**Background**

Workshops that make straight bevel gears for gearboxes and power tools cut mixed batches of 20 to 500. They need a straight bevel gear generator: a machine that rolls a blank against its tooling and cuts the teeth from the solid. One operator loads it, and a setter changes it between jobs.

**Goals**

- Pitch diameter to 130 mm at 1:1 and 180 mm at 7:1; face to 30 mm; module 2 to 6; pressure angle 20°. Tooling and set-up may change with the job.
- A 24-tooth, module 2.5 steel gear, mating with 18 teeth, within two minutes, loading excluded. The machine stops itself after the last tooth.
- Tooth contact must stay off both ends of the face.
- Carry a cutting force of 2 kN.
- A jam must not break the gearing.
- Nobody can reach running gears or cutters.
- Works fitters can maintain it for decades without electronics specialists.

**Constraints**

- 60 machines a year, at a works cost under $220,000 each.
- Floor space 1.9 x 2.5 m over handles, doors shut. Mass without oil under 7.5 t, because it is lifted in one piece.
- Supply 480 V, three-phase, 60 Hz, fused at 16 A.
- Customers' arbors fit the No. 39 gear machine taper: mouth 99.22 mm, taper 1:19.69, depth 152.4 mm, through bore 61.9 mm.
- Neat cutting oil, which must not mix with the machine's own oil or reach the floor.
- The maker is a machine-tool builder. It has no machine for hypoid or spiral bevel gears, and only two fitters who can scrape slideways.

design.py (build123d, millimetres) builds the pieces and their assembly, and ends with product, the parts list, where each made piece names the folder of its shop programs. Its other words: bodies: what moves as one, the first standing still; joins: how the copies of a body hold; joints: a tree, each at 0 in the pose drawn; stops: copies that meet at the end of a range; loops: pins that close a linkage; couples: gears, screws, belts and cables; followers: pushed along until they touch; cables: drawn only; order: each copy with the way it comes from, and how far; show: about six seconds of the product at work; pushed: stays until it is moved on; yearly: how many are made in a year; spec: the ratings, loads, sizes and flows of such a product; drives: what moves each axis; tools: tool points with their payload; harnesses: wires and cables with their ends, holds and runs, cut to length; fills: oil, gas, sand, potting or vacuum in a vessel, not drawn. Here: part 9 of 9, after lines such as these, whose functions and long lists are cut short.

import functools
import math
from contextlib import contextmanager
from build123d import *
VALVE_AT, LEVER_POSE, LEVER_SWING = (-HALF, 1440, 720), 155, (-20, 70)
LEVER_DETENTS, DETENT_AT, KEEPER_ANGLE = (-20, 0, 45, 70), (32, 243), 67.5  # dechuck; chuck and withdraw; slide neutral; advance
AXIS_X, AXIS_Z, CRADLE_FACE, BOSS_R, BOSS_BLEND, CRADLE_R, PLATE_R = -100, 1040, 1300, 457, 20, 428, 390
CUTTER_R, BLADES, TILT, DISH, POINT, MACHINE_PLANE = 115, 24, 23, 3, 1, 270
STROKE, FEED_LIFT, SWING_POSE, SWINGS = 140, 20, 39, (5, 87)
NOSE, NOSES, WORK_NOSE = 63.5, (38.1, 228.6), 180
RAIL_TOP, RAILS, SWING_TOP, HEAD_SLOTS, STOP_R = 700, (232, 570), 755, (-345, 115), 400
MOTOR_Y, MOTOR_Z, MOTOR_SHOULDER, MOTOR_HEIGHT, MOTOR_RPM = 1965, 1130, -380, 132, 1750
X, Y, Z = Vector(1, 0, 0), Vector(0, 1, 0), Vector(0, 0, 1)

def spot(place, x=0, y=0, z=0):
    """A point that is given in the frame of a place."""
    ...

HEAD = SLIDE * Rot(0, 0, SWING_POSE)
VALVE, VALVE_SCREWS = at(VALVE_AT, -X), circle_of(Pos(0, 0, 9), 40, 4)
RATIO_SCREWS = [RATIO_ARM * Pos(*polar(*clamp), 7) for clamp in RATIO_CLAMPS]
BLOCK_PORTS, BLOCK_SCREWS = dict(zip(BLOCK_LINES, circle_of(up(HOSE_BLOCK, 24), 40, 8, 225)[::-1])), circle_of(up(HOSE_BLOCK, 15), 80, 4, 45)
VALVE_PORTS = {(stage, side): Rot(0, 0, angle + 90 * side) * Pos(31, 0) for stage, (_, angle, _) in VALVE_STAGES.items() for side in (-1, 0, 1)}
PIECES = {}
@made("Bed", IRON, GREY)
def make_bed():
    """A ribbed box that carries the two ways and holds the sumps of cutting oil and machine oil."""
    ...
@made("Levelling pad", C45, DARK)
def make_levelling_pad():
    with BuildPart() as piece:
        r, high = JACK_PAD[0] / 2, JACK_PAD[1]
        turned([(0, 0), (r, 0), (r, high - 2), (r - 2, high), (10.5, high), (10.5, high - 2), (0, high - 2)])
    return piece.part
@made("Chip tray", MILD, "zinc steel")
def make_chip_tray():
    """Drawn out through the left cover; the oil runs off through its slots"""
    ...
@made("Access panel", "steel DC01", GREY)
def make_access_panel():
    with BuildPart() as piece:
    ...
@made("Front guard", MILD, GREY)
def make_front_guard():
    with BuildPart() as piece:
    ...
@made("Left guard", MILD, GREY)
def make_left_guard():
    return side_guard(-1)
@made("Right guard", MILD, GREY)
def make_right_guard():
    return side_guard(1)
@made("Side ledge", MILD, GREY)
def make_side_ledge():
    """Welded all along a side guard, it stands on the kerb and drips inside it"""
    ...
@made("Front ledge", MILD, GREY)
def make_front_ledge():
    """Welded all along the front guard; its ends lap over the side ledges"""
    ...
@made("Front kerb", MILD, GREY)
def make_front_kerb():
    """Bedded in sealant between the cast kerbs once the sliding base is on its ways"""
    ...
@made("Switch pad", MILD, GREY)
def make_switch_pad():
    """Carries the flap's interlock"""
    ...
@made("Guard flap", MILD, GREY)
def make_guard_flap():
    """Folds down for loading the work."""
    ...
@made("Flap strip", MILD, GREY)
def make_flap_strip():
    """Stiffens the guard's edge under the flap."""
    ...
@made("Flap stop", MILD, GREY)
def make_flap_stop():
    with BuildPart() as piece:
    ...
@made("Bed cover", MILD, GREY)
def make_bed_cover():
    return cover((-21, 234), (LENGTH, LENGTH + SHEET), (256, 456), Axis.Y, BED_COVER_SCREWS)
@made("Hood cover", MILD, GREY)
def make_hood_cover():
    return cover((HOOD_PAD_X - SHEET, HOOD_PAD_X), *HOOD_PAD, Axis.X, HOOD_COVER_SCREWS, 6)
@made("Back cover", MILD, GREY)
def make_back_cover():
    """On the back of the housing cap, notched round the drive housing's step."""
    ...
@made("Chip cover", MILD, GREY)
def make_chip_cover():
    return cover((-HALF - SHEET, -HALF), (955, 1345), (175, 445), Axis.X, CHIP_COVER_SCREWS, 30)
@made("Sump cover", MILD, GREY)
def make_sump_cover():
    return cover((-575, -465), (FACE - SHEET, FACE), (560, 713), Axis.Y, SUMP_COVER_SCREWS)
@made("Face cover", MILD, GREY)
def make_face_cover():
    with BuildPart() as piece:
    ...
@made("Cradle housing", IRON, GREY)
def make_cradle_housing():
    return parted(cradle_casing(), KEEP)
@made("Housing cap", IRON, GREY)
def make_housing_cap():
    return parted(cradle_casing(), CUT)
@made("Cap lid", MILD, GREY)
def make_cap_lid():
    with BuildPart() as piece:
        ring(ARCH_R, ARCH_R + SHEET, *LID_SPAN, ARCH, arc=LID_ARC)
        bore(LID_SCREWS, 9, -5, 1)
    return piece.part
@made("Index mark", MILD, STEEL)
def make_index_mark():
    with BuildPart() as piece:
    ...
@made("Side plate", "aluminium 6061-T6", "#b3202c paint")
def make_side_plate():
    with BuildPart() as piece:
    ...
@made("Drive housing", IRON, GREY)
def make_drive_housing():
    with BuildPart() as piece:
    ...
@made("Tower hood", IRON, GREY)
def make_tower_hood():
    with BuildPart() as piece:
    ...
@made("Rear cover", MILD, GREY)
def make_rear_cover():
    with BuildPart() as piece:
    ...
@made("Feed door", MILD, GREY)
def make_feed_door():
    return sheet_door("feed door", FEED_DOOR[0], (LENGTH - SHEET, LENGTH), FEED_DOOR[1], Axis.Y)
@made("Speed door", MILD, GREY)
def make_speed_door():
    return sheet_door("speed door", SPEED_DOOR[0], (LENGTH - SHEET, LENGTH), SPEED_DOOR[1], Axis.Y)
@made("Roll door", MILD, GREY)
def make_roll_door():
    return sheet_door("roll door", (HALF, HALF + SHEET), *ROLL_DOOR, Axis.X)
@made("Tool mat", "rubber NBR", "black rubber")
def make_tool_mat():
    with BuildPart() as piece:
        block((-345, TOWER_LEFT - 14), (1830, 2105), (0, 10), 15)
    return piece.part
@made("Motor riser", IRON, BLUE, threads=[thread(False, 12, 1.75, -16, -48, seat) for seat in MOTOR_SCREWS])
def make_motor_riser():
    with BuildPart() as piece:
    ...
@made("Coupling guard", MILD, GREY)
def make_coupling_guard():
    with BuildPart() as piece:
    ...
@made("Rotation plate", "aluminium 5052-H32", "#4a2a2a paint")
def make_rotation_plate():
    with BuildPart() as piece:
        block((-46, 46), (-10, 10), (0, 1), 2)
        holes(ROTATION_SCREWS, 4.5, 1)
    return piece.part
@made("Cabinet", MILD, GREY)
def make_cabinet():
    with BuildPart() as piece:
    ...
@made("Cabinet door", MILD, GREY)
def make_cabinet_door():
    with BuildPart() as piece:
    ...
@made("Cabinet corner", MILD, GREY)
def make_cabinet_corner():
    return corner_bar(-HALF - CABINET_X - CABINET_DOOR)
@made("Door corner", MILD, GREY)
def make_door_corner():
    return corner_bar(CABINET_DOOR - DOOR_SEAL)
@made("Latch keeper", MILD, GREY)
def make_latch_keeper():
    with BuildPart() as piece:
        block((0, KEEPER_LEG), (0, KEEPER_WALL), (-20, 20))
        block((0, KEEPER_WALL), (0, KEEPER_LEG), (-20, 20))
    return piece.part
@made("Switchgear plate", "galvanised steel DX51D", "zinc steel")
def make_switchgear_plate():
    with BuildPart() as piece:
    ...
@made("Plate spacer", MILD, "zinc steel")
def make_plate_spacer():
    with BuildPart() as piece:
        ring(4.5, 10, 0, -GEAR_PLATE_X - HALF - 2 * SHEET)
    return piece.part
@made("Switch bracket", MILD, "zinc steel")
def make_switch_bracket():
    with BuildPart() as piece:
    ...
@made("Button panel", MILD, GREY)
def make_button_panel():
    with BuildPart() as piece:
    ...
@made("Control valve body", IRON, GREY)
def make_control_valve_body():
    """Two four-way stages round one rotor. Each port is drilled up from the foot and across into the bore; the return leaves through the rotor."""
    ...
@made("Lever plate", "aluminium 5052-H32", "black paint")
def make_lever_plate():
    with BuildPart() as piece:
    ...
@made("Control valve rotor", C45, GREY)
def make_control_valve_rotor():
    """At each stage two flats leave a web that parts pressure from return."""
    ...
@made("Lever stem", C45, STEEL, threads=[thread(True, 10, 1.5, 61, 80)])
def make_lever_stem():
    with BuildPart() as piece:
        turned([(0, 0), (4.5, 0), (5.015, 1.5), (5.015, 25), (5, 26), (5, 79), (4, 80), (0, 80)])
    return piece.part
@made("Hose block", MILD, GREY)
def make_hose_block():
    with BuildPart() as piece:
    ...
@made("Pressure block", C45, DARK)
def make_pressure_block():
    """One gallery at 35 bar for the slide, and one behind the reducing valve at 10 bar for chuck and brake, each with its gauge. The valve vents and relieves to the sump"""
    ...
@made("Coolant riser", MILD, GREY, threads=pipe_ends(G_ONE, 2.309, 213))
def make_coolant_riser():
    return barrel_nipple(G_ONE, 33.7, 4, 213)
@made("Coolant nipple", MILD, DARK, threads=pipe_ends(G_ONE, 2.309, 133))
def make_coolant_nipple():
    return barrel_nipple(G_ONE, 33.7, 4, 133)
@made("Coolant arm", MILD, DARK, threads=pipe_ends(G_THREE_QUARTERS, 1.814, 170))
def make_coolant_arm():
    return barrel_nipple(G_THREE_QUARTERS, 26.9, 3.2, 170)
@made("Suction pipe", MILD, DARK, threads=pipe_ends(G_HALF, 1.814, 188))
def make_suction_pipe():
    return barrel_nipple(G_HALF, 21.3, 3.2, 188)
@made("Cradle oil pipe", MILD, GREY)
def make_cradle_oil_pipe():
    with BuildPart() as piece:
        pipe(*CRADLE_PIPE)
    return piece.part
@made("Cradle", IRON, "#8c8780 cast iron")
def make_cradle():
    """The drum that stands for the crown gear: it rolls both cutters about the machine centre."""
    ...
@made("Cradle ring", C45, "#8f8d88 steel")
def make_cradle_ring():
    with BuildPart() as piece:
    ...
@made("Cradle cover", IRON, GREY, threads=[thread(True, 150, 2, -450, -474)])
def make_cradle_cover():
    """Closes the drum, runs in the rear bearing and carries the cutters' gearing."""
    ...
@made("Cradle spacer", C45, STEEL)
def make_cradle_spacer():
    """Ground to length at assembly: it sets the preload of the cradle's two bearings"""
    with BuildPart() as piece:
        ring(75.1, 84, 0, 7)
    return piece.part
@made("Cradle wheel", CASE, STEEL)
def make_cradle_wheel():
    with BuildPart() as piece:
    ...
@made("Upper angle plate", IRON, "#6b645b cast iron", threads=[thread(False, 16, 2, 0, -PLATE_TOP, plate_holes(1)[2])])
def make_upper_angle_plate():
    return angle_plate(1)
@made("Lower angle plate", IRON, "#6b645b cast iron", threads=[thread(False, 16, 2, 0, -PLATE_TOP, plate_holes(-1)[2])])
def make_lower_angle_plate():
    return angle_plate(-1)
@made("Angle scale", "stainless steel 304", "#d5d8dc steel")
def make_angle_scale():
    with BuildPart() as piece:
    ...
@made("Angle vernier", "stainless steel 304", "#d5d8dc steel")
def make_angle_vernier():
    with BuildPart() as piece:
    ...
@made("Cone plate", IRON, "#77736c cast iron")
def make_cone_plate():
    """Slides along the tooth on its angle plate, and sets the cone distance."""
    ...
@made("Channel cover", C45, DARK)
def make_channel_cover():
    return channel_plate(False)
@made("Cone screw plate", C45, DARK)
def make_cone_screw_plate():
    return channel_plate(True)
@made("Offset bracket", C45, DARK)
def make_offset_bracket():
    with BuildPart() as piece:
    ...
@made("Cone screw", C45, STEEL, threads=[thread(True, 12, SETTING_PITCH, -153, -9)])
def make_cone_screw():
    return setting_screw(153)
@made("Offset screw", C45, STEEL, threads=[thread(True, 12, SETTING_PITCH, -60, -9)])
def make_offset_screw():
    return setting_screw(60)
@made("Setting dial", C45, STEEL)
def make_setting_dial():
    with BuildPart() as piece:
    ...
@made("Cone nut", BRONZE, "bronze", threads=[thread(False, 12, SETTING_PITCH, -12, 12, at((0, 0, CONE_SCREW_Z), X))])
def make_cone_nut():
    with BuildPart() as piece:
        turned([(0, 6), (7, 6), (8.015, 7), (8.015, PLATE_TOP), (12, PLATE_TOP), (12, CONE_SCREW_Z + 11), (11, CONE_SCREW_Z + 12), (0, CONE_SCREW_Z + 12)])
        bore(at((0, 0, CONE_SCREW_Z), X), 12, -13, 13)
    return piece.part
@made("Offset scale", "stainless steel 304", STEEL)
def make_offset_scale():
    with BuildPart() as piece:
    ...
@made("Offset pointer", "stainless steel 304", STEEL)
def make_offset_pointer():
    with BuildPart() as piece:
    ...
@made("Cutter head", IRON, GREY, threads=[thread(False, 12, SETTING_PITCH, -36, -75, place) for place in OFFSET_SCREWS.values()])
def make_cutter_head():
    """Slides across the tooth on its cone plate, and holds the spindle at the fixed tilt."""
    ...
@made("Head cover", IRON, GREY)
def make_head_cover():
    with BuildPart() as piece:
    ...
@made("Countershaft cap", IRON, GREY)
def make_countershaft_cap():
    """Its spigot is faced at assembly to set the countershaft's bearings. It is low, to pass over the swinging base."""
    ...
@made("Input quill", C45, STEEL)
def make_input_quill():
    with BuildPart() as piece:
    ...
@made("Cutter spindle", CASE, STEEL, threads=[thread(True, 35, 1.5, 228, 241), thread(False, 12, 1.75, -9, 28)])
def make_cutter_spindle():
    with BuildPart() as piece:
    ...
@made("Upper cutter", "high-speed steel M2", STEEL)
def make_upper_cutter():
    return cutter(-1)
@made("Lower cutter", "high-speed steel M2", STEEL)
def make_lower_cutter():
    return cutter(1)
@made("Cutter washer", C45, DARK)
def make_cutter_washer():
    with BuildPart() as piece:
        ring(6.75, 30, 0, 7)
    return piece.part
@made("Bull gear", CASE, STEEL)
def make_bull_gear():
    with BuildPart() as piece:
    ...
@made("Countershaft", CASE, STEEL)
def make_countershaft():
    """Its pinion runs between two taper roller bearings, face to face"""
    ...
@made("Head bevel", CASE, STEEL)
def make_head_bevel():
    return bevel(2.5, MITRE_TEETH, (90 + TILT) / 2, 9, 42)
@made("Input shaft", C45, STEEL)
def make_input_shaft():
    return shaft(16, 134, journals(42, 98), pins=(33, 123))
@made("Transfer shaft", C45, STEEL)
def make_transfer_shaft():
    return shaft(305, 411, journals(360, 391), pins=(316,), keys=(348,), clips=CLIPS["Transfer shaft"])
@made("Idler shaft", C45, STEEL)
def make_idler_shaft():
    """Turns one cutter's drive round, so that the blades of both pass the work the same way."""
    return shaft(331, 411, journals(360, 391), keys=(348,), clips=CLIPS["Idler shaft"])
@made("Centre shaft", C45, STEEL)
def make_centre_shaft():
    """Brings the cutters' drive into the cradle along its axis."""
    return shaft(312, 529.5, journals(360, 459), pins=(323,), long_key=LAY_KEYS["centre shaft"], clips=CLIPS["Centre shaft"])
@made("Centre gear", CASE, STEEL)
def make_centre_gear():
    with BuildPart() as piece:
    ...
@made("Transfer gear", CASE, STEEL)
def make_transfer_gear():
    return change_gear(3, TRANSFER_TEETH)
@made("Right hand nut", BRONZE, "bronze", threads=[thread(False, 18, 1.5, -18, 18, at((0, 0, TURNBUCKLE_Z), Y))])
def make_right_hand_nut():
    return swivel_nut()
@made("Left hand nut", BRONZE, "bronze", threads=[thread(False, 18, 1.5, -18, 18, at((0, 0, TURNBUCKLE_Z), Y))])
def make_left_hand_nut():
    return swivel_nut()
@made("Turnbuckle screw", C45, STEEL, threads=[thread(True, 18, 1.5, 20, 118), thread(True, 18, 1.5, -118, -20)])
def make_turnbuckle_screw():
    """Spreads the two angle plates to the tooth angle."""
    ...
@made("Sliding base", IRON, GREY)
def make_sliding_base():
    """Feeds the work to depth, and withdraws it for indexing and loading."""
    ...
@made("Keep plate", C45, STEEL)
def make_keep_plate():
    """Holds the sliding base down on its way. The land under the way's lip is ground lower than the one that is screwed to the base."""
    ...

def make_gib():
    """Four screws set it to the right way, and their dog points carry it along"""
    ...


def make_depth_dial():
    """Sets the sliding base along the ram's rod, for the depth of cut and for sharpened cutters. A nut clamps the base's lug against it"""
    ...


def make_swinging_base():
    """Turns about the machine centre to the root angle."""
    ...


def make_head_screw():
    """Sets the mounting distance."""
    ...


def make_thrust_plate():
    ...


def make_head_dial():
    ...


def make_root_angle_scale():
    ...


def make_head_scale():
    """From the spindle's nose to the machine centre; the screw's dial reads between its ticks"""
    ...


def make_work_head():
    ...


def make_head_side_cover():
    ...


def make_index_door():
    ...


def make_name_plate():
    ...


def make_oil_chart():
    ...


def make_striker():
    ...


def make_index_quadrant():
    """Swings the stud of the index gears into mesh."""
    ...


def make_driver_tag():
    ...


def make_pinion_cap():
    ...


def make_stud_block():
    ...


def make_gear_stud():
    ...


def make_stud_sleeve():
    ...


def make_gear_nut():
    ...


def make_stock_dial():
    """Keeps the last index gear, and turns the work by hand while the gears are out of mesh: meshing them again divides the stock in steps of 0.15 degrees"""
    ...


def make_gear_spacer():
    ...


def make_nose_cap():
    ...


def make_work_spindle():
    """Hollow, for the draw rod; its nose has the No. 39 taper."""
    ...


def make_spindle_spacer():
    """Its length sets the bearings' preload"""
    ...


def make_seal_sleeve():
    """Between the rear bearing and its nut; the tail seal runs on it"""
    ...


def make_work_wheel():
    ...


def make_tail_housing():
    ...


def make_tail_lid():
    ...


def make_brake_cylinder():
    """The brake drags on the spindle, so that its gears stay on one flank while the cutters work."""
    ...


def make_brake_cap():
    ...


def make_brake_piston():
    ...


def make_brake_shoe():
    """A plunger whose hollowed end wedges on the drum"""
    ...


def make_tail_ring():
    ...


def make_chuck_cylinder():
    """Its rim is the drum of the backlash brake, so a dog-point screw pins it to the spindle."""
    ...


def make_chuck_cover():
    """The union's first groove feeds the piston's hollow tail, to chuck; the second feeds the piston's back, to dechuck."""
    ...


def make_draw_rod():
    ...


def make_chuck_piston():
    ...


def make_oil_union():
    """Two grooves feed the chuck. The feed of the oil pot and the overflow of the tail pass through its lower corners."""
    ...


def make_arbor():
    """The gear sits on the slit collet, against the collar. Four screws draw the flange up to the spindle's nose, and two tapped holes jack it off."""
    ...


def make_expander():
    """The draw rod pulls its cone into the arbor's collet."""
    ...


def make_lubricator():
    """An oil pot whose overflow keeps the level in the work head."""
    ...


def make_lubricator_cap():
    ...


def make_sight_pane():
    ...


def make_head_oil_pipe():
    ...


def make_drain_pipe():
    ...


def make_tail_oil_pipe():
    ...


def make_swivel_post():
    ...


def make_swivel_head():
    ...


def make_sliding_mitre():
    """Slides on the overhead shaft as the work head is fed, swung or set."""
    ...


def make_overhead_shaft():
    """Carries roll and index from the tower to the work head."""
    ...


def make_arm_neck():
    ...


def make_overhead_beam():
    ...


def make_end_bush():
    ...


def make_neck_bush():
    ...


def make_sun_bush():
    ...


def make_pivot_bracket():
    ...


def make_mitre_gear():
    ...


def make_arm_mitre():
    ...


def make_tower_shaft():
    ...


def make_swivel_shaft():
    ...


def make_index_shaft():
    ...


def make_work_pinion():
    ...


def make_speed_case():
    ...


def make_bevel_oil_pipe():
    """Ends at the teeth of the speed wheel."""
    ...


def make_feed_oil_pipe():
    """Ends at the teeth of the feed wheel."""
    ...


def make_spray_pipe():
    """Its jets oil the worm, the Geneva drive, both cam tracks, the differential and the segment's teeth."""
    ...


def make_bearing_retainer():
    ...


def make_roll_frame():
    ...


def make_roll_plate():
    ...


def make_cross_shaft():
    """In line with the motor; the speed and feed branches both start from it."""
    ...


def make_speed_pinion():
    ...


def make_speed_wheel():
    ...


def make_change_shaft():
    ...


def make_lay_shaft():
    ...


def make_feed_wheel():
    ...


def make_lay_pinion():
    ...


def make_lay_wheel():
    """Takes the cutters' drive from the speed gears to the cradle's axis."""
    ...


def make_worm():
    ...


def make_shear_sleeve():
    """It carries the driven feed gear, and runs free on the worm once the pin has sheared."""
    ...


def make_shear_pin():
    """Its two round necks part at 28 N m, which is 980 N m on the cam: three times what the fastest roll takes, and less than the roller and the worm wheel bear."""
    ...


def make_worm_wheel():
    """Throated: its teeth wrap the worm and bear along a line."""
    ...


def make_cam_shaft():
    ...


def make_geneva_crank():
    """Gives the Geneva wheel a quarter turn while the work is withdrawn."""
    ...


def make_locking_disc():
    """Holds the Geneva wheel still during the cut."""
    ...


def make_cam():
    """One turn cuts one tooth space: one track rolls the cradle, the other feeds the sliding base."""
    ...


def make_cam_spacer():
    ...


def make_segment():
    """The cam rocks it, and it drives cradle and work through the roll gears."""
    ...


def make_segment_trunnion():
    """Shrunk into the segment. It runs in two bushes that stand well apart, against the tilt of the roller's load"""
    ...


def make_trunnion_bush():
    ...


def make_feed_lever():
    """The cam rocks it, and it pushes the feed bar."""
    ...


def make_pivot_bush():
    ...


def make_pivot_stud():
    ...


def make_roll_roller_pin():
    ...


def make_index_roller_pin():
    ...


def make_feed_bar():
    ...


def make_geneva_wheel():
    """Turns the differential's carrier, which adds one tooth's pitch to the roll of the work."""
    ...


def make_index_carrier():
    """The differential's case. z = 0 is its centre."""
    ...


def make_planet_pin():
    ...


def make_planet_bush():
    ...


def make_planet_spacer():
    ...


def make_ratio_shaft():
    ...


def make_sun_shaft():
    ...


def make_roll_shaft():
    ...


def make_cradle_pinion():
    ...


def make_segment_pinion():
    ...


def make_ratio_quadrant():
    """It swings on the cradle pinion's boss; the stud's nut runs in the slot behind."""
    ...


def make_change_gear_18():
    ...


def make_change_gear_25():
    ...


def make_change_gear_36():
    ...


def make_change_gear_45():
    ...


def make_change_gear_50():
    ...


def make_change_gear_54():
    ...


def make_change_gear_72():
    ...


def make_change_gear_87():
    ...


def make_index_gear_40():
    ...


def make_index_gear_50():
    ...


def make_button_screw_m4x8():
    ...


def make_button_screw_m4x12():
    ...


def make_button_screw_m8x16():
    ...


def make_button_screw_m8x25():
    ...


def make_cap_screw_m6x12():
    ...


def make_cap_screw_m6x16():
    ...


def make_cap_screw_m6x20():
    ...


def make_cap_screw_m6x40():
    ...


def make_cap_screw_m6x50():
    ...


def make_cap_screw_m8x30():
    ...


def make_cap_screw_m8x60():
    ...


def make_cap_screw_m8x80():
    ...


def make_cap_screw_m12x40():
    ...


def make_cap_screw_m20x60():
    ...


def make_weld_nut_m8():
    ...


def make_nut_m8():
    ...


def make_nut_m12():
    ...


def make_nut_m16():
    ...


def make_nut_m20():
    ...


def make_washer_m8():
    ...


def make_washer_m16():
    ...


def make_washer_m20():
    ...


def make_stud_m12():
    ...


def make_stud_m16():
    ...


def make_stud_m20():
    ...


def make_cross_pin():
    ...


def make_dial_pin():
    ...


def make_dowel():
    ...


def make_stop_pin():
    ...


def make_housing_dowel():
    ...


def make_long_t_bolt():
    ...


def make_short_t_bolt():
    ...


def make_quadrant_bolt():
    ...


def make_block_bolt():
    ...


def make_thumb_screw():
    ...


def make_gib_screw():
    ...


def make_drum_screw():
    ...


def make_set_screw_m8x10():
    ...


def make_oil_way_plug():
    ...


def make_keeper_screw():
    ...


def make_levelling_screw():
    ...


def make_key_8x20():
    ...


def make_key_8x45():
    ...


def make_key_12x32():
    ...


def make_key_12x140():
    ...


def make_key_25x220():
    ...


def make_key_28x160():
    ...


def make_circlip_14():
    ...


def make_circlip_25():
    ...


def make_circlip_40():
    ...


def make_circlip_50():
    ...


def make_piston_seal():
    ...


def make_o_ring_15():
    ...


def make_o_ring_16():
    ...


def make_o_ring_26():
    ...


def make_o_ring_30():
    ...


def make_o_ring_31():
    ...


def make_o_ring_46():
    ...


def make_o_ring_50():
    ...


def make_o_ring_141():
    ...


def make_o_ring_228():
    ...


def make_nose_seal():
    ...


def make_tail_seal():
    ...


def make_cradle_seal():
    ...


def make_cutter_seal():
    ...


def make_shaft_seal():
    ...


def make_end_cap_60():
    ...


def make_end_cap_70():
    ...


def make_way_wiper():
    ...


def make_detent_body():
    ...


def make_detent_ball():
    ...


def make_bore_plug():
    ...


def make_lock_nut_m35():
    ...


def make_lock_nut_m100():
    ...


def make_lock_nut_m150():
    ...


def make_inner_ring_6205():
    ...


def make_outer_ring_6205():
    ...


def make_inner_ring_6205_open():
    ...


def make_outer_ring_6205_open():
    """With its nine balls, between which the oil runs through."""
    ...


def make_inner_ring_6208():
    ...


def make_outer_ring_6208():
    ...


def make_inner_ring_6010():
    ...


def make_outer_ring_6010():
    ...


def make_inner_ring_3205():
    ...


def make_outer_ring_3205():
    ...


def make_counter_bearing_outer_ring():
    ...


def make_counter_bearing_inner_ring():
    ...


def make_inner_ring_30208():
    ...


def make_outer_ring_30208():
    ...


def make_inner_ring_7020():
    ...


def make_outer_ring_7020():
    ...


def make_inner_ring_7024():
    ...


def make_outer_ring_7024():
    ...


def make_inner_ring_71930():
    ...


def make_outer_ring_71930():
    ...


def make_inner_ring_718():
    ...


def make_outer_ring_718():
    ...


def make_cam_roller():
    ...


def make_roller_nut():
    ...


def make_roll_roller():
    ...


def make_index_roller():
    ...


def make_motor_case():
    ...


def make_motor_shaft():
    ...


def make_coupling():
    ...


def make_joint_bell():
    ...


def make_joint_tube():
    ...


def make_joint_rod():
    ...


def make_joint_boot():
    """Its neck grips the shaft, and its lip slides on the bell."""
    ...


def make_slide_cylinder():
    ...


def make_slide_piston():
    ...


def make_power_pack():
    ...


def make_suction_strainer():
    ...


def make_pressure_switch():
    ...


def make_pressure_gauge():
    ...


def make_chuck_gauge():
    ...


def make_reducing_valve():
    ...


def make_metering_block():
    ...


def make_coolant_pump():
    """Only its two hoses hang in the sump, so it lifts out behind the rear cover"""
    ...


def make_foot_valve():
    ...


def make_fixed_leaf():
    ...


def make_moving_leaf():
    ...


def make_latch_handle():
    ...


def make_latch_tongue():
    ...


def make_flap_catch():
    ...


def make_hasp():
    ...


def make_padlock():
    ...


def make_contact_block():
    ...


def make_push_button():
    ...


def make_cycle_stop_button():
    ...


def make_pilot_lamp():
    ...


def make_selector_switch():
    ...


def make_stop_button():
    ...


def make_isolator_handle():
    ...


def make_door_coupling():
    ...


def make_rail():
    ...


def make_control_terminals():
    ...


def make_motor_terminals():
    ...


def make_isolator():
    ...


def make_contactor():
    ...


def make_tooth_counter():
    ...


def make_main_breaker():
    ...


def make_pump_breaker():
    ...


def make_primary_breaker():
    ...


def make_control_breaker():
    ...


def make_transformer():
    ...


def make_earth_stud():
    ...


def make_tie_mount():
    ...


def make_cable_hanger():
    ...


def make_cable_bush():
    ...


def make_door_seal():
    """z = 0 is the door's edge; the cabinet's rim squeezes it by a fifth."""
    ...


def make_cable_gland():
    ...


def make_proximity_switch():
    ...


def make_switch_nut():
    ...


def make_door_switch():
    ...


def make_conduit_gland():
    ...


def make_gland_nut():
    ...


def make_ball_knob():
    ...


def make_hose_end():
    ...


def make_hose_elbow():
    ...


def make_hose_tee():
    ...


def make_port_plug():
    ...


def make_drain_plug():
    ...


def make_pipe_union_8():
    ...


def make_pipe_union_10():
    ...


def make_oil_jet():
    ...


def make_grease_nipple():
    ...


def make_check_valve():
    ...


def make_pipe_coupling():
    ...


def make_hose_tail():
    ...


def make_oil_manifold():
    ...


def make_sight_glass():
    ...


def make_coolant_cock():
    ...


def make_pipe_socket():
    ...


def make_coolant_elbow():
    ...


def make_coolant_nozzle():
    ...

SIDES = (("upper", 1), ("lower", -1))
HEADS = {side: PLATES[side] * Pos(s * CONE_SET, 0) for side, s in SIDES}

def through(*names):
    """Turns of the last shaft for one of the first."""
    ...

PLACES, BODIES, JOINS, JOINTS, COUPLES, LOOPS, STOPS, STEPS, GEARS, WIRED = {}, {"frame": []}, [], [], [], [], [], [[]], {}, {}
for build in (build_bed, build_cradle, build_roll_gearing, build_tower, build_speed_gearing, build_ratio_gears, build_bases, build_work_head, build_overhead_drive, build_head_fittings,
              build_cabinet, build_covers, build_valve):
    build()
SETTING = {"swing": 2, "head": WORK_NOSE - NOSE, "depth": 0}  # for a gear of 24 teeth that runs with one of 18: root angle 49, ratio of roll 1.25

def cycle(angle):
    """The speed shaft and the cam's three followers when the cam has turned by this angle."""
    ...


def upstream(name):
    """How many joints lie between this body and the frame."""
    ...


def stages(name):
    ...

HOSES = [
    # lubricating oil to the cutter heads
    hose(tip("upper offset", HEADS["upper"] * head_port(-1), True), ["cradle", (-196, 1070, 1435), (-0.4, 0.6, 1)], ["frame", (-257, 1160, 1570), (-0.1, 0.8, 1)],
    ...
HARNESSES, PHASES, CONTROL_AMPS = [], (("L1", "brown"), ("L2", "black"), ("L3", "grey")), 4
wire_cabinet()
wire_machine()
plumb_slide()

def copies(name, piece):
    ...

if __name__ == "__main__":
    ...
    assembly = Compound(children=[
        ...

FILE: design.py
        *copies("Gib", make_gib()),  # Gib
        *copies("Depth dial", make_depth_dial()),  # Depth dial
        *copies("Swinging base", make_swinging_base()),  # Swinging base
        *copies("Head screw", make_head_screw()),  # Head screw
        *copies("Thrust plate", make_thrust_plate()),  # Thrust plate
        *copies("Head dial", make_head_dial()),  # Head dial
        *copies("Root angle scale", make_root_angle_scale()),  # Root angle scale
        *copies("Head scale", make_head_scale()),  # Head scale
        *copies("Work head", make_work_head()),  # Work head
        *copies("Head side cover", make_head_side_cover()),  # Head side cover
        *copies("Index door", make_index_door()),  # Index door
        *copies("Name plate", make_name_plate()),  # Name plate
        *copies("Oil chart", make_oil_chart()),  # Oil chart
        *copies("Striker", make_striker()),  # Striker
        *copies("Index quadrant", make_index_quadrant()),  # Index quadrant
        *copies("Driver tag", make_driver_tag()),  # Driver tag
        *copies("Pinion cap", make_pinion_cap()),  # Pinion cap
        *copies("Stud block", make_stud_block()),  # Stud block
        *copies("Gear stud", make_gear_stud()),  # Gear stud
        *copies("Stud sleeve", make_stud_sleeve()),  # Stud sleeve
        *copies("Gear nut", make_gear_nut()),  # Gear nut
        *copies("Stock dial", make_stock_dial()),  # Stock dial
        *copies("Gear spacer", make_gear_spacer()),  # Gear spacer
        *copies("Nose cap", make_nose_cap()),  # Nose cap
        *copies("Work spindle", make_work_spindle()),  # Work spindle
        *copies("Spindle spacer", make_spindle_spacer()),  # Spindle spacer
        *copies("Seal sleeve", make_seal_sleeve()),  # Seal sleeve
        *copies("Work wheel", make_work_wheel()),  # Work wheel
        *copies("Tail housing", make_tail_housing()),  # Tail housing
        *copies("Tail lid", make_tail_lid()),  # Tail lid
        *copies("Brake cylinder", make_brake_cylinder()),  # Brake cylinder
        *copies("Brake cap", make_brake_cap()),  # Brake cap
        *copies("Brake piston", make_brake_piston()),  # Brake piston
        *copies("Brake shoe", make_brake_shoe()),  # Brake shoe
        *copies("Tail ring", make_tail_ring()),  # Tail ring
        *copies("Chuck cylinder", make_chuck_cylinder()),  # Chuck cylinder
        *copies("Chuck cover", make_chuck_cover()),  # Chuck cover
        *copies("Draw rod", make_draw_rod()),  # Draw rod
        *copies("Chuck piston", make_chuck_piston()),  # Chuck piston
        *copies("Oil union", make_oil_union()),  # Oil union
        *copies("Arbor", make_arbor()),  # Arbor
        *copies("Expander", make_expander()),  # Expander
        *copies("Lubricator", make_lubricator()),  # Lubricator
        *copies("Lubricator cap", make_lubricator_cap()),  # Lubricator cap
        *copies("Sight pane", make_sight_pane()),  # Sight pane
        *copies("Head oil pipe", make_head_oil_pipe()),  # Head oil pipe
        *copies("Drain pipe", make_drain_pipe()),  # Drain pipe
        *copies("Tail oil pipe", make_tail_oil_pipe()),  # Tail oil pipe
        *copies("Swivel post", make_swivel_post()),  # Swivel post
        *copies("Swivel head", make_swivel_head()),  # Swivel head
        *copies("Sliding mitre", make_sliding_mitre()),  # Sliding mitre
        *copies("Overhead shaft", make_overhead_shaft()),  # Overhead shaft
        *copies("Arm neck", make_arm_neck()),  # Arm neck
        *copies("Overhead beam", make_overhead_beam()),  # Overhead beam
        *copies("End bush", make_end_bush()),  # End bush
        *copies("Neck bush", make_neck_bush()),  # Neck bush
        *copies("Sun bush", make_sun_bush()),  # Sun bush
        *copies("Pivot bracket", make_pivot_bracket()),  # Pivot bracket
        *copies("Mitre gear", make_mitre_gear()),  # Mitre gear
        *copies("Arm mitre", make_arm_mitre()),  # Arm mitre
        *copies("Tower shaft", make_tower_shaft()),  # Tower shaft
        *copies("Swivel shaft", make_swivel_shaft()),  # Swivel shaft
        *copies("Index shaft", make_index_shaft()),  # Index shaft
        *copies("Work pinion", make_work_pinion()),  # Work pinion
        *copies("Speed case", make_speed_case()),  # Speed case
        *copies("Bevel oil pipe", make_bevel_oil_pipe()),  # Bevel oil pipe
        *copies("Feed oil pipe", make_feed_oil_pipe()),  # Feed oil pipe
        *copies("Spray pipe", make_spray_pipe()),  # Spray pipe
        *copies("Bearing retainer", make_bearing_retainer()),  # Bearing retainer
        *copies("Roll frame", make_roll_frame()),  # Roll frame
        *copies("Roll plate", make_roll_plate()),  # Roll plate
        *copies("Cross shaft", make_cross_shaft()),  # Cross shaft
        *copies("Speed pinion", make_speed_pinion()),  # Speed pinion
        *copies("Speed wheel", make_speed_wheel()),  # Speed wheel
        *copies("Change shaft", make_change_shaft()),  # Change shaft
        *copies("Lay shaft", make_lay_shaft()),  # Lay shaft
        *copies("Feed wheel", make_feed_wheel()),  # Feed wheel
        *copies("Lay pinion", make_lay_pinion()),  # Lay pinion
        *copies("Lay wheel", make_lay_wheel()),  # Lay wheel
        *copies("Worm", make_worm()),  # Worm
        *copies("Shear sleeve", make_shear_sleeve()),  # Shear sleeve
        *copies("Shear pin", make_shear_pin()),  # Shear pin
        *copies("Worm wheel", make_worm_wheel()),  # Worm wheel
        *copies("Cam shaft", make_cam_shaft()),  # Cam shaft
        *copies("Geneva crank", make_geneva_crank()),  # Geneva crank
        *copies("Locking disc", make_locking_disc()),  # Locking disc
        *copies("Cam", make_cam()),  # Cam
        *copies("Cam spacer", make_cam_spacer()),  # Cam spacer
        *copies("Segment", make_segment()),  # Segment
        *copies("Segment trunnion", make_segment_trunnion()),  # Segment trunnion
        *copies("Trunnion bush", make_trunnion_bush()),  # Trunnion bush
        *copies("Feed lever", make_feed_lever()),  # Feed lever
        *copies("Pivot bush", make_pivot_bush()),  # Pivot bush
        *copies("Pivot stud", make_pivot_stud()),  # Pivot stud
        *copies("Roll roller pin", make_roll_roller_pin()),  # Roll roller pin
        *copies("Index roller pin", make_index_roller_pin()),  # Index roller pin
        *copies("Feed bar", make_feed_bar()),  # Feed bar
        *copies("Geneva wheel", make_geneva_wheel()),  # Geneva wheel
        *copies("Index carrier", make_index_carrier()),  # Index carrier
        *copies("Planet pin", make_planet_pin()),  # Planet pin
        *copies("Planet bush", make_planet_bush()),  # Planet bush
        *copies("Planet spacer", make_planet_spacer()),  # Planet spacer
        *copies("Ratio shaft", make_ratio_shaft()),  # Ratio shaft
        *copies("Sun shaft", make_sun_shaft()),  # Sun shaft
        *copies("Roll shaft", make_roll_shaft()),  # Roll shaft
        *copies("Cradle pinion", make_cradle_pinion()),  # Cradle pinion
        *copies("Segment pinion", make_segment_pinion()),  # Segment pinion
        *copies("Ratio quadrant", make_ratio_quadrant()),  # Ratio quadrant
        *copies("Change gear 18", make_change_gear_18()),  # Change gear 18
        *copies("Change gear 25", make_change_gear_25()),  # Change gear 25
        *copies("Change gear 36", make_change_gear_36()),  # Change gear 36
        *copies("Change gear 45", make_change_gear_45()),  # Change gear 45
        *copies("Change gear 50", make_change_gear_50()),  # Change gear 50
        *copies("Change gear 54", make_change_gear_54()),  # Change gear 54
        *copies("Change gear 72", make_change_gear_72()),  # Change gear 72
        *copies("Change gear 87", make_change_gear_87()),  # Change gear 87
        *copies("Index gear 40", make_index_gear_40()),  # Index gear 40

        *copies("Index gear 50", make_index_gear_50()),  # Index gear 50
        *copies("Button screw M4x8", make_button_screw_m4x8()),  # Button screw M4x8
        *copies("Button screw M4x12", make_button_screw_m4x12()),  # Button screw M4x12
        *copies("Button screw M8x16", make_button_screw_m8x16()),  # Button screw M8x16
        *copies("Button screw M8x25", make_button_screw_m8x25()),  # Button screw M8x25
        *copies("Cap screw M6x12", make_cap_screw_m6x12()),  # Cap screw M6x12
        *copies("Cap screw M6x16", make_cap_screw_m6x16()),  # Cap screw M6x16
        *copies("Cap screw M6x20", make_cap_screw_m6x20()),  # Cap screw M6x20
        *copies("Cap screw M6x40", make_cap_screw_m6x40()),  # Cap screw M6x40
        *copies("Cap screw M6x50", make_cap_screw_m6x50()),  # Cap screw M6x50
        *copies("Cap screw M8x30", make_cap_screw_m8x30()),  # Cap screw M8x30
        *copies("Cap screw M8x60", make_cap_screw_m8x60()),  # Cap screw M8x60
        *copies("Cap screw M8x80", make_cap_screw_m8x80()),  # Cap screw M8x80
        *copies("Cap screw M12x40", make_cap_screw_m12x40()),  # Cap screw M12x40
        *copies("Cap screw M20x60", make_cap_screw_m20x60()),  # Cap screw M20x60
        *copies("Weld nut M8", make_weld_nut_m8()),  # Weld nut M8
        *copies("Nut M8", make_nut_m8()),  # Nut M8
        *copies("Nut M12", make_nut_m12()),  # Nut M12
        *copies("Nut M16", make_nut_m16()),  # Nut M16
        *copies("Nut M20", make_nut_m20()),  # Nut M20
        *copies("Washer M8", make_washer_m8()),  # Washer M8
        *copies("Washer M16", make_washer_m16()),  # Washer M16
        *copies("Washer M20", make_washer_m20()),  # Washer M20
        *copies("Stud M12", make_stud_m12()),  # Stud M12
        *copies("Stud M16", make_stud_m16()),  # Stud M16
        *copies("Stud M20", make_stud_m20()),  # Stud M20
        *copies("Cross pin", make_cross_pin()),  # Cross pin
        *copies("Dial pin", make_dial_pin()),  # Dial pin
        *copies("Dowel", make_dowel()),  # Dowel
        *copies("Stop pin", make_stop_pin()),  # Stop pin
        *copies("Housing dowel", make_housing_dowel()),  # Housing dowel
        *copies("Long T bolt", make_long_t_bolt()),  # Long T bolt
        *copies("Short T bolt", make_short_t_bolt()),  # Short T bolt
        *copies("Quadrant bolt", make_quadrant_bolt()),  # Quadrant bolt
        *copies("Block bolt", make_block_bolt()),  # Block bolt
        *copies("Thumb screw", make_thumb_screw()),  # Thumb screw
        *copies("Gib screw", make_gib_screw()),  # Gib screw
        *copies("Drum screw", make_drum_screw()),  # Drum screw
        *copies("Set screw M8x10", make_set_screw_m8x10()),  # Set screw M8x10
        *copies("Oil way plug", make_oil_way_plug()),  # Oil way plug
        *copies("Keeper screw", make_keeper_screw()),  # Keeper screw
        *copies("Levelling screw", make_levelling_screw()),  # Levelling screw
        *copies("Key 8x20", make_key_8x20()),  # Key 8x20
        *copies("Key 8x45", make_key_8x45()),  # Key 8x45
        *copies("Key 12x32", make_key_12x32()),  # Key 12x32
        *copies("Key 12x140", make_key_12x140()),  # Key 12x140
        *copies("Key 25x220", make_key_25x220()),  # Key 25x220
        *copies("Key 28x160", make_key_28x160()),  # Key 28x160
        *copies("Circlip 14", make_circlip_14()),  # Circlip 14
        *copies("Circlip 25", make_circlip_25()),  # Circlip 25
        *copies("Circlip 40", make_circlip_40()),  # Circlip 40
        *copies("Circlip 50", make_circlip_50()),  # Circlip 50
        *copies("Piston seal", make_piston_seal()),  # Piston seal
        *copies("O-ring 15", make_o_ring_15()),  # O-ring 15
        *copies("O-ring 16", make_o_ring_16()),  # O-ring 16
        *copies("O-ring 26", make_o_ring_26()),  # O-ring 26
        *copies("O-ring 30", make_o_ring_30()),  # O-ring 30
        *copies("O-ring 31", make_o_ring_31()),  # O-ring 31
        *copies("O-ring 46", make_o_ring_46()),  # O-ring 46
        *copies("O-ring 50", make_o_ring_50()),  # O-ring 50
        *copies("O-ring 141", make_o_ring_141()),  # O-ring 141
        *copies("O-ring 228", make_o_ring_228()),  # O-ring 228
        *copies("Nose seal", make_nose_seal()),  # Nose seal
        *copies("Tail seal", make_tail_seal()),  # Tail seal
        *copies("Cradle seal", make_cradle_seal()),  # Cradle seal
        *copies("Cutter seal", make_cutter_seal()),  # Cutter seal
        *copies("Shaft seal", make_shaft_seal()),  # Shaft seal
        *copies("End cap 60", make_end_cap_60()),  # End cap 60
        *copies("End cap 70", make_end_cap_70()),  # End cap 70
        *copies("Way wiper", make_way_wiper()),  # Way wiper
        *copies("Detent body", make_detent_body()),  # Detent body
        *copies("Detent ball", make_detent_ball()),  # Detent ball
        *copies("Bore plug", make_bore_plug()),  # Bore plug
        *copies("Lock nut M35", make_lock_nut_m35()),  # Lock nut M35
        *copies("Lock nut M100", make_lock_nut_m100()),  # Lock nut M100
        *copies("Lock nut M150", make_lock_nut_m150()),  # Lock nut M150
        *copies("Inner ring 6205", make_inner_ring_6205()),  # Inner ring 6205
        *copies("Outer ring 6205", make_outer_ring_6205()),  # Outer ring 6205
        *copies("Inner ring 6205 open", make_inner_ring_6205_open()),  # Inner ring 6205 open
        *copies("Outer ring 6205 open", make_outer_ring_6205_open()),  # Outer ring 6205 open
        *copies("Inner ring 6208", make_inner_ring_6208()),  # Inner ring 6208
        *copies("Outer ring 6208", make_outer_ring_6208()),  # Outer ring 6208
        *copies("Inner ring 6010", make_inner_ring_6010()),  # Inner ring 6010
        *copies("Outer ring 6010", make_outer_ring_6010()),  # Outer ring 6010
        *copies("Inner ring 3205", make_inner_ring_3205()),  # Inner ring 3205
        *copies("Outer ring 3205", make_outer_ring_3205()),  # Outer ring 3205
        *copies("Outer ring 30206", make_counter_bearing_outer_ring()),  # Outer ring 30206
        *copies("Inner ring 30206", make_counter_bearing_inner_ring()),  # Inner ring 30206
        *copies("Inner ring 30208", make_inner_ring_30208()),  # Inner ring 30208
        *copies("Outer ring 30208", make_outer_ring_30208()),  # Outer ring 30208
        *copies("Inner ring 7020", make_inner_ring_7020()),  # Inner ring 7020
        *copies("Outer ring 7020", make_outer_ring_7020()),  # Outer ring 7020
        *copies("Inner ring 7024", make_inner_ring_7024()),  # Inner ring 7024
        *copies("Outer ring 7024", make_outer_ring_7024()),  # Outer ring 7024
        *copies("Inner ring 71930", make_inner_ring_71930()),  # Inner ring 71930
        *copies("Outer ring 71930", make_outer_ring_71930()),  # Outer ring 71930
        *copies("Inner ring 718", make_inner_ring_718()),  # Inner ring 718
        *copies("Outer ring 718", make_outer_ring_718()),  # Outer ring 718
        *copies("Cam roller", make_cam_roller()),  # Cam roller
        *copies("Roller nut", make_roller_nut()),  # Roller nut
        *copies("Roll roller", make_roll_roller()),  # Roll roller
        *copies("Index roller", make_index_roller()),  # Index roller
        *copies("Motor case", make_motor_case()),  # Motor case
        *copies("Motor shaft", make_motor_shaft()),  # Motor shaft
        *copies("Coupling", make_coupling()),  # Coupling
        *copies("Joint bell", make_joint_bell()),  # Joint bell
        *copies("Joint tube", make_joint_tube()),  # Joint tube
        *copies("Joint rod", make_joint_rod()),  # Joint rod
        *copies("Joint boot", make_joint_boot()),  # Joint boot
        *copies("Slide cylinder", make_slide_cylinder()),  # Slide cylinder
        *copies("Slide piston", make_slide_piston()),  # Slide piston
        *copies("Power pack", make_power_pack()),  # Power pack
        *copies("Suction strainer", make_suction_strainer()),  # Suction strainer
        *copies("Pressure switch", make_pressure_switch()),  # Pressure switch
        *copies("Pressure gauge", make_pressure_gauge()),  # Pressure gauge
        *copies("Chuck gauge", make_chuck_gauge()),  # Chuck gauge
        *copies("Reducing valve", make_reducing_valve()),  # Reducing valve
        *copies("Metering block", make_metering_block()),  # Metering block
        *copies("Coolant pump", make_coolant_pump()),  # Coolant pump
        *copies("Foot valve", make_foot_valve()),  # Foot valve
        *copies("Fixed leaf", make_fixed_leaf()),  # Fixed leaf
        *copies("Moving leaf", make_moving_leaf()),  # Moving leaf
        *copies("Latch handle", make_latch_handle()),  # Latch handle
        *copies("Latch tongue", make_latch_tongue()),  # Latch tongue
        *copies("Flap catch", make_flap_catch()),  # Flap catch
        *copies("Hasp", make_hasp()),  # Hasp
        *copies("Padlock", make_padlock()),  # Padlock
        *copies("Contact block", make_contact_block()),  # Contact block
        *copies("Push button", make_push_button()),  # Push button
        *copies("Cycle stop button", make_cycle_stop_button()),  # Cycle stop button
        *copies("Pilot lamp", make_pilot_lamp()),  # Pilot lamp
        *copies("Selector switch", make_selector_switch()),  # Selector switch
        *copies("Stop button", make_stop_button()),  # Stop button
        *copies("Isolator handle", make_isolator_handle()),  # Isolator handle
        *copies("Door coupling", make_door_coupling()),  # Door coupling
        *copies("Rail", make_rail()),  # Rail
        *copies("Control terminals", make_control_terminals()),  # Control terminals
        *copies("Motor terminals", make_motor_terminals()),  # Motor terminals
        *copies("Isolator", make_isolator()),  # Isolator
        *copies("Contactor", make_contactor()),  # Contactor
        *copies("Tooth counter", make_tooth_counter()),  # Tooth counter
        *copies("Main breaker", make_main_breaker()),  # Main breaker
        *copies("Pump breaker", make_pump_breaker()),  # Pump breaker
        *copies("Primary breaker", make_primary_breaker()),  # Primary breaker
        *copies("Control breaker", make_control_breaker()),  # Control breaker
        *copies("Transformer", make_transformer()),  # Transformer
        *copies("Earth stud", make_earth_stud()),  # Earth stud
        *copies("Tie mount", make_tie_mount()),  # Tie mount
        *copies("Cable hanger", make_cable_hanger()),  # Cable hanger
        *copies("Cable bush", make_cable_bush()),  # Cable bush
        *copies("Door seal", make_door_seal()),  # Door seal
        *copies("Cable gland", make_cable_gland()),  # Cable gland
        *copies("Proximity switch", make_proximity_switch()),  # Proximity switch
        *copies("Switch nut", make_switch_nut()),  # Switch nut
        *copies("Door switch", make_door_switch()),  # Door switch
        *copies("Conduit gland", make_conduit_gland()),  # Conduit gland
        *copies("Gland nut", make_gland_nut()),  # Gland nut
        *copies("Ball knob", make_ball_knob()),  # Ball knob
        *copies("Hose end", make_hose_end()),  # Hose end
        *copies("Hose elbow", make_hose_elbow()),  # Hose elbow
        *copies("Hose tee", make_hose_tee()),  # Hose tee
        *copies("Port plug", make_port_plug()),  # Port plug
        *copies("Drain plug", make_drain_plug()),  # Drain plug
        *copies("Pipe union 8", make_pipe_union_8()),  # Pipe union 8
        *copies("Pipe union 10", make_pipe_union_10()),  # Pipe union 10
        *copies("Oil jet", make_oil_jet()),  # Oil jet
        *copies("Grease nipple", make_grease_nipple()),  # Grease nipple
        *copies("Check valve", make_check_valve()),  # Check valve
        *copies("Pipe coupling", make_pipe_coupling()),  # Pipe coupling
        *copies("Hose tail", make_hose_tail()),  # Hose tail
        *copies("Oil manifold", make_oil_manifold()),  # Oil manifold
        *copies("Sight glass", make_sight_glass()),  # Sight glass
        *copies("Coolant cock", make_coolant_cock()),  # Coolant cock
        *copies("Pipe socket", make_pipe_socket()),  # Pipe socket
        *copies("Coolant elbow", make_coolant_elbow()),  # Coolant elbow
        *copies("Coolant nozzle", make_coolant_nozzle()),  # Coolant nozzle
    ])

product = {
    "name": "Straight bevel gear generator",
    "yearly": 60,

    "pieces": PIECES,
    "bodies": BODIES,
    "joins": JOINS,
    "joints": sorted(JOINTS, key=lambda j: upstream(j["on"])),
    "stops": STOPS,
    "loops": LOOPS,
    "couples": sorted(COUPLES, key=lambda c: stages(c["drive"])),
    "followers": [{"joint": "segment", "between": [GEARS["roll roller"], "Cam-1"], "pushed": True},
                  {"joint": "feed lever", "between": [GEARS["feed roller"], "Cam-1"], "pushed": True},
                  {"joint": "index", "between": ["Geneva wheel-1", GEARS["index roller"], "Locking disc-1"], "pushed": True},
                  {"joint": "detent", "between": ["Detent ball-1", "Control valve rotor-1"], "toward": -1}],
    "drives": [{"joint": "speed shaft", "by": ["Motor case-1", "Motor shaft-1"], "rated": 60, "peak": 135, "speed": 6 * MOTOR_RPM * through("motor", "speed shaft"), "brake": False},  # the motor's 20 and 45 N m, after the bevels 16:48
               {"joint": "slide", "by": ["Slide cylinder-1", "Slide piston-1"], "rated": 4400, "peak": 6800, "speed": 65, "brake": False},
               {"joint": "chuck", "by": ["Chuck cylinder-1", "Chuck piston-1"], "rated": 14000, "peak": 22000, "speed": 9, "brake": False}],
    "tools": [{"on": "Work spindle-1", "at": list(spot(HEAD, 0, -NOSE, AXIS_Z)), "payload_kg": 25},
              *[{"on": f"{side.title()} cutter-1", "at": list(spot(HEADS[side], z=MACHINE_PLANE)), "payload_kg": 3} for side, _ in SIDES]],
    # Supply: 480 V, three-phase, 60 Hz, 9.5 A, fused at 16 A, by harness Supply to the door isolator. Power feed takes it to the breakers, and earth to the plate's stud; the earth terminals sit on its rails.
    # Main motor 6.6 A (harness Main motor), power pack 1.4 A (Bed) and coolant pump 1 A (Drive): each has a motor breaker, a contactor and terminals.
    # Bonding takes earth on from that stud to the cabinet, its door and the machine's castings.
    # Control: 24 V (PELV), 4 A, from the transformer, with a breaker on each side. The emergency stop button drops all three contactors.
    # Oil start closes the pack's contactor, which holds itself (Button panel).
    # From there, in series: oil pressure, the flap and the index door (Bed), the three gear doors, the motor's thermostat (Drive) and the cycle stop button, which leaves the work chucked.
    # Start then closes the main contactor, lights the run lamp and, through the selector, starts the coolant.
    # The contactor holds itself only through the slide's advanced switch and the tooth counter; with the slide withdrawn, Start inches the machine.
    # The switch at the index crank counts each tooth as the work has withdrawn, and the counter stops the motor after the last; withdrawing the slide resets it.
    # Oil: through a check valve, 35 bar to the slide and 10 bar to the chuck by the lever valve, 10 bar to the brake; the second pump feeds three metering blocks.
    "cables": HOSES,
    "harnesses": HARNESSES,
    "fills": [{"in": "Bed-1", "of": "cutting oil", "litres": 140}, {"in": "Bed-1", "of": "mineral oil", "litres": 90}],
    "order": STEPS[0],
    "show": [{"move": {**SETTING, "swing": -20, "slide": 0}, "seconds": 0.7}, {"move": {**SETTING, "slide": 0}, "seconds": 0.5}, {"move": cycle(0), "seconds": 0.6},
             *[{"move": cycle(angle), "seconds": 0.06, "steady": True} for angle in range(5, 361, 5)],
             {"move": {**cycle(360), "slide": 0}, "seconds": 0.6}],
    "spec": {"size": [1556, 2153, None], "grams": 6580000, "volts": 480, "watts": 4630,
             "mates": [["Work spindle-1", "No. 39 gear machine taper"], ["Swinging base-1", "T-slot 18", list(spot(HEAD, HEAD_SLOTS[0], -680, SWING_TOP)), list(Z)],
                       ["Motor riser-1", "IEC 132S base"], ["Button panel-1", "22 hole"], ["Hose block-1", "G1/4 port", list(BLOCK_PORTS["chuck"].position), list(Z)]],
             "work": [{"drive": "slide", "by": "fluid", "out": "slide", "travel": STROKE, "newtons": 2000, "rated": 4400},
                      {"drive": "chuck", "by": "fluid", "out": "chuck", "travel": 4, "newtons": 12000, "rated": 14000}],
             "loads": [{"on": "Arbor-1", "newtons": 2000}, {"in": "Chuck cylinder-1", "bar": 10}, {"in": "Control valve body-1", "bar": 35}, {"in": "Pressure block-1", "bar": 35}],
             "flows": [{"of": "oil", "bar": bar, "in": list(spot(VALVE * VALVE_PORTS[stage, 0], z=4)), "out": list(spot(VALVE * VALVE_PORTS[stage, 1], z=4)), "open": {"control lever": opened},
                        "shut": {"control lever": shut}, "bore": 4} for stage, bar, opened, shut in (("slide", 35, LEVER_SWING[1], 0), ("chuck", 10, LEVER_DETENTS[2], LEVER_SWING[0]))]},
}
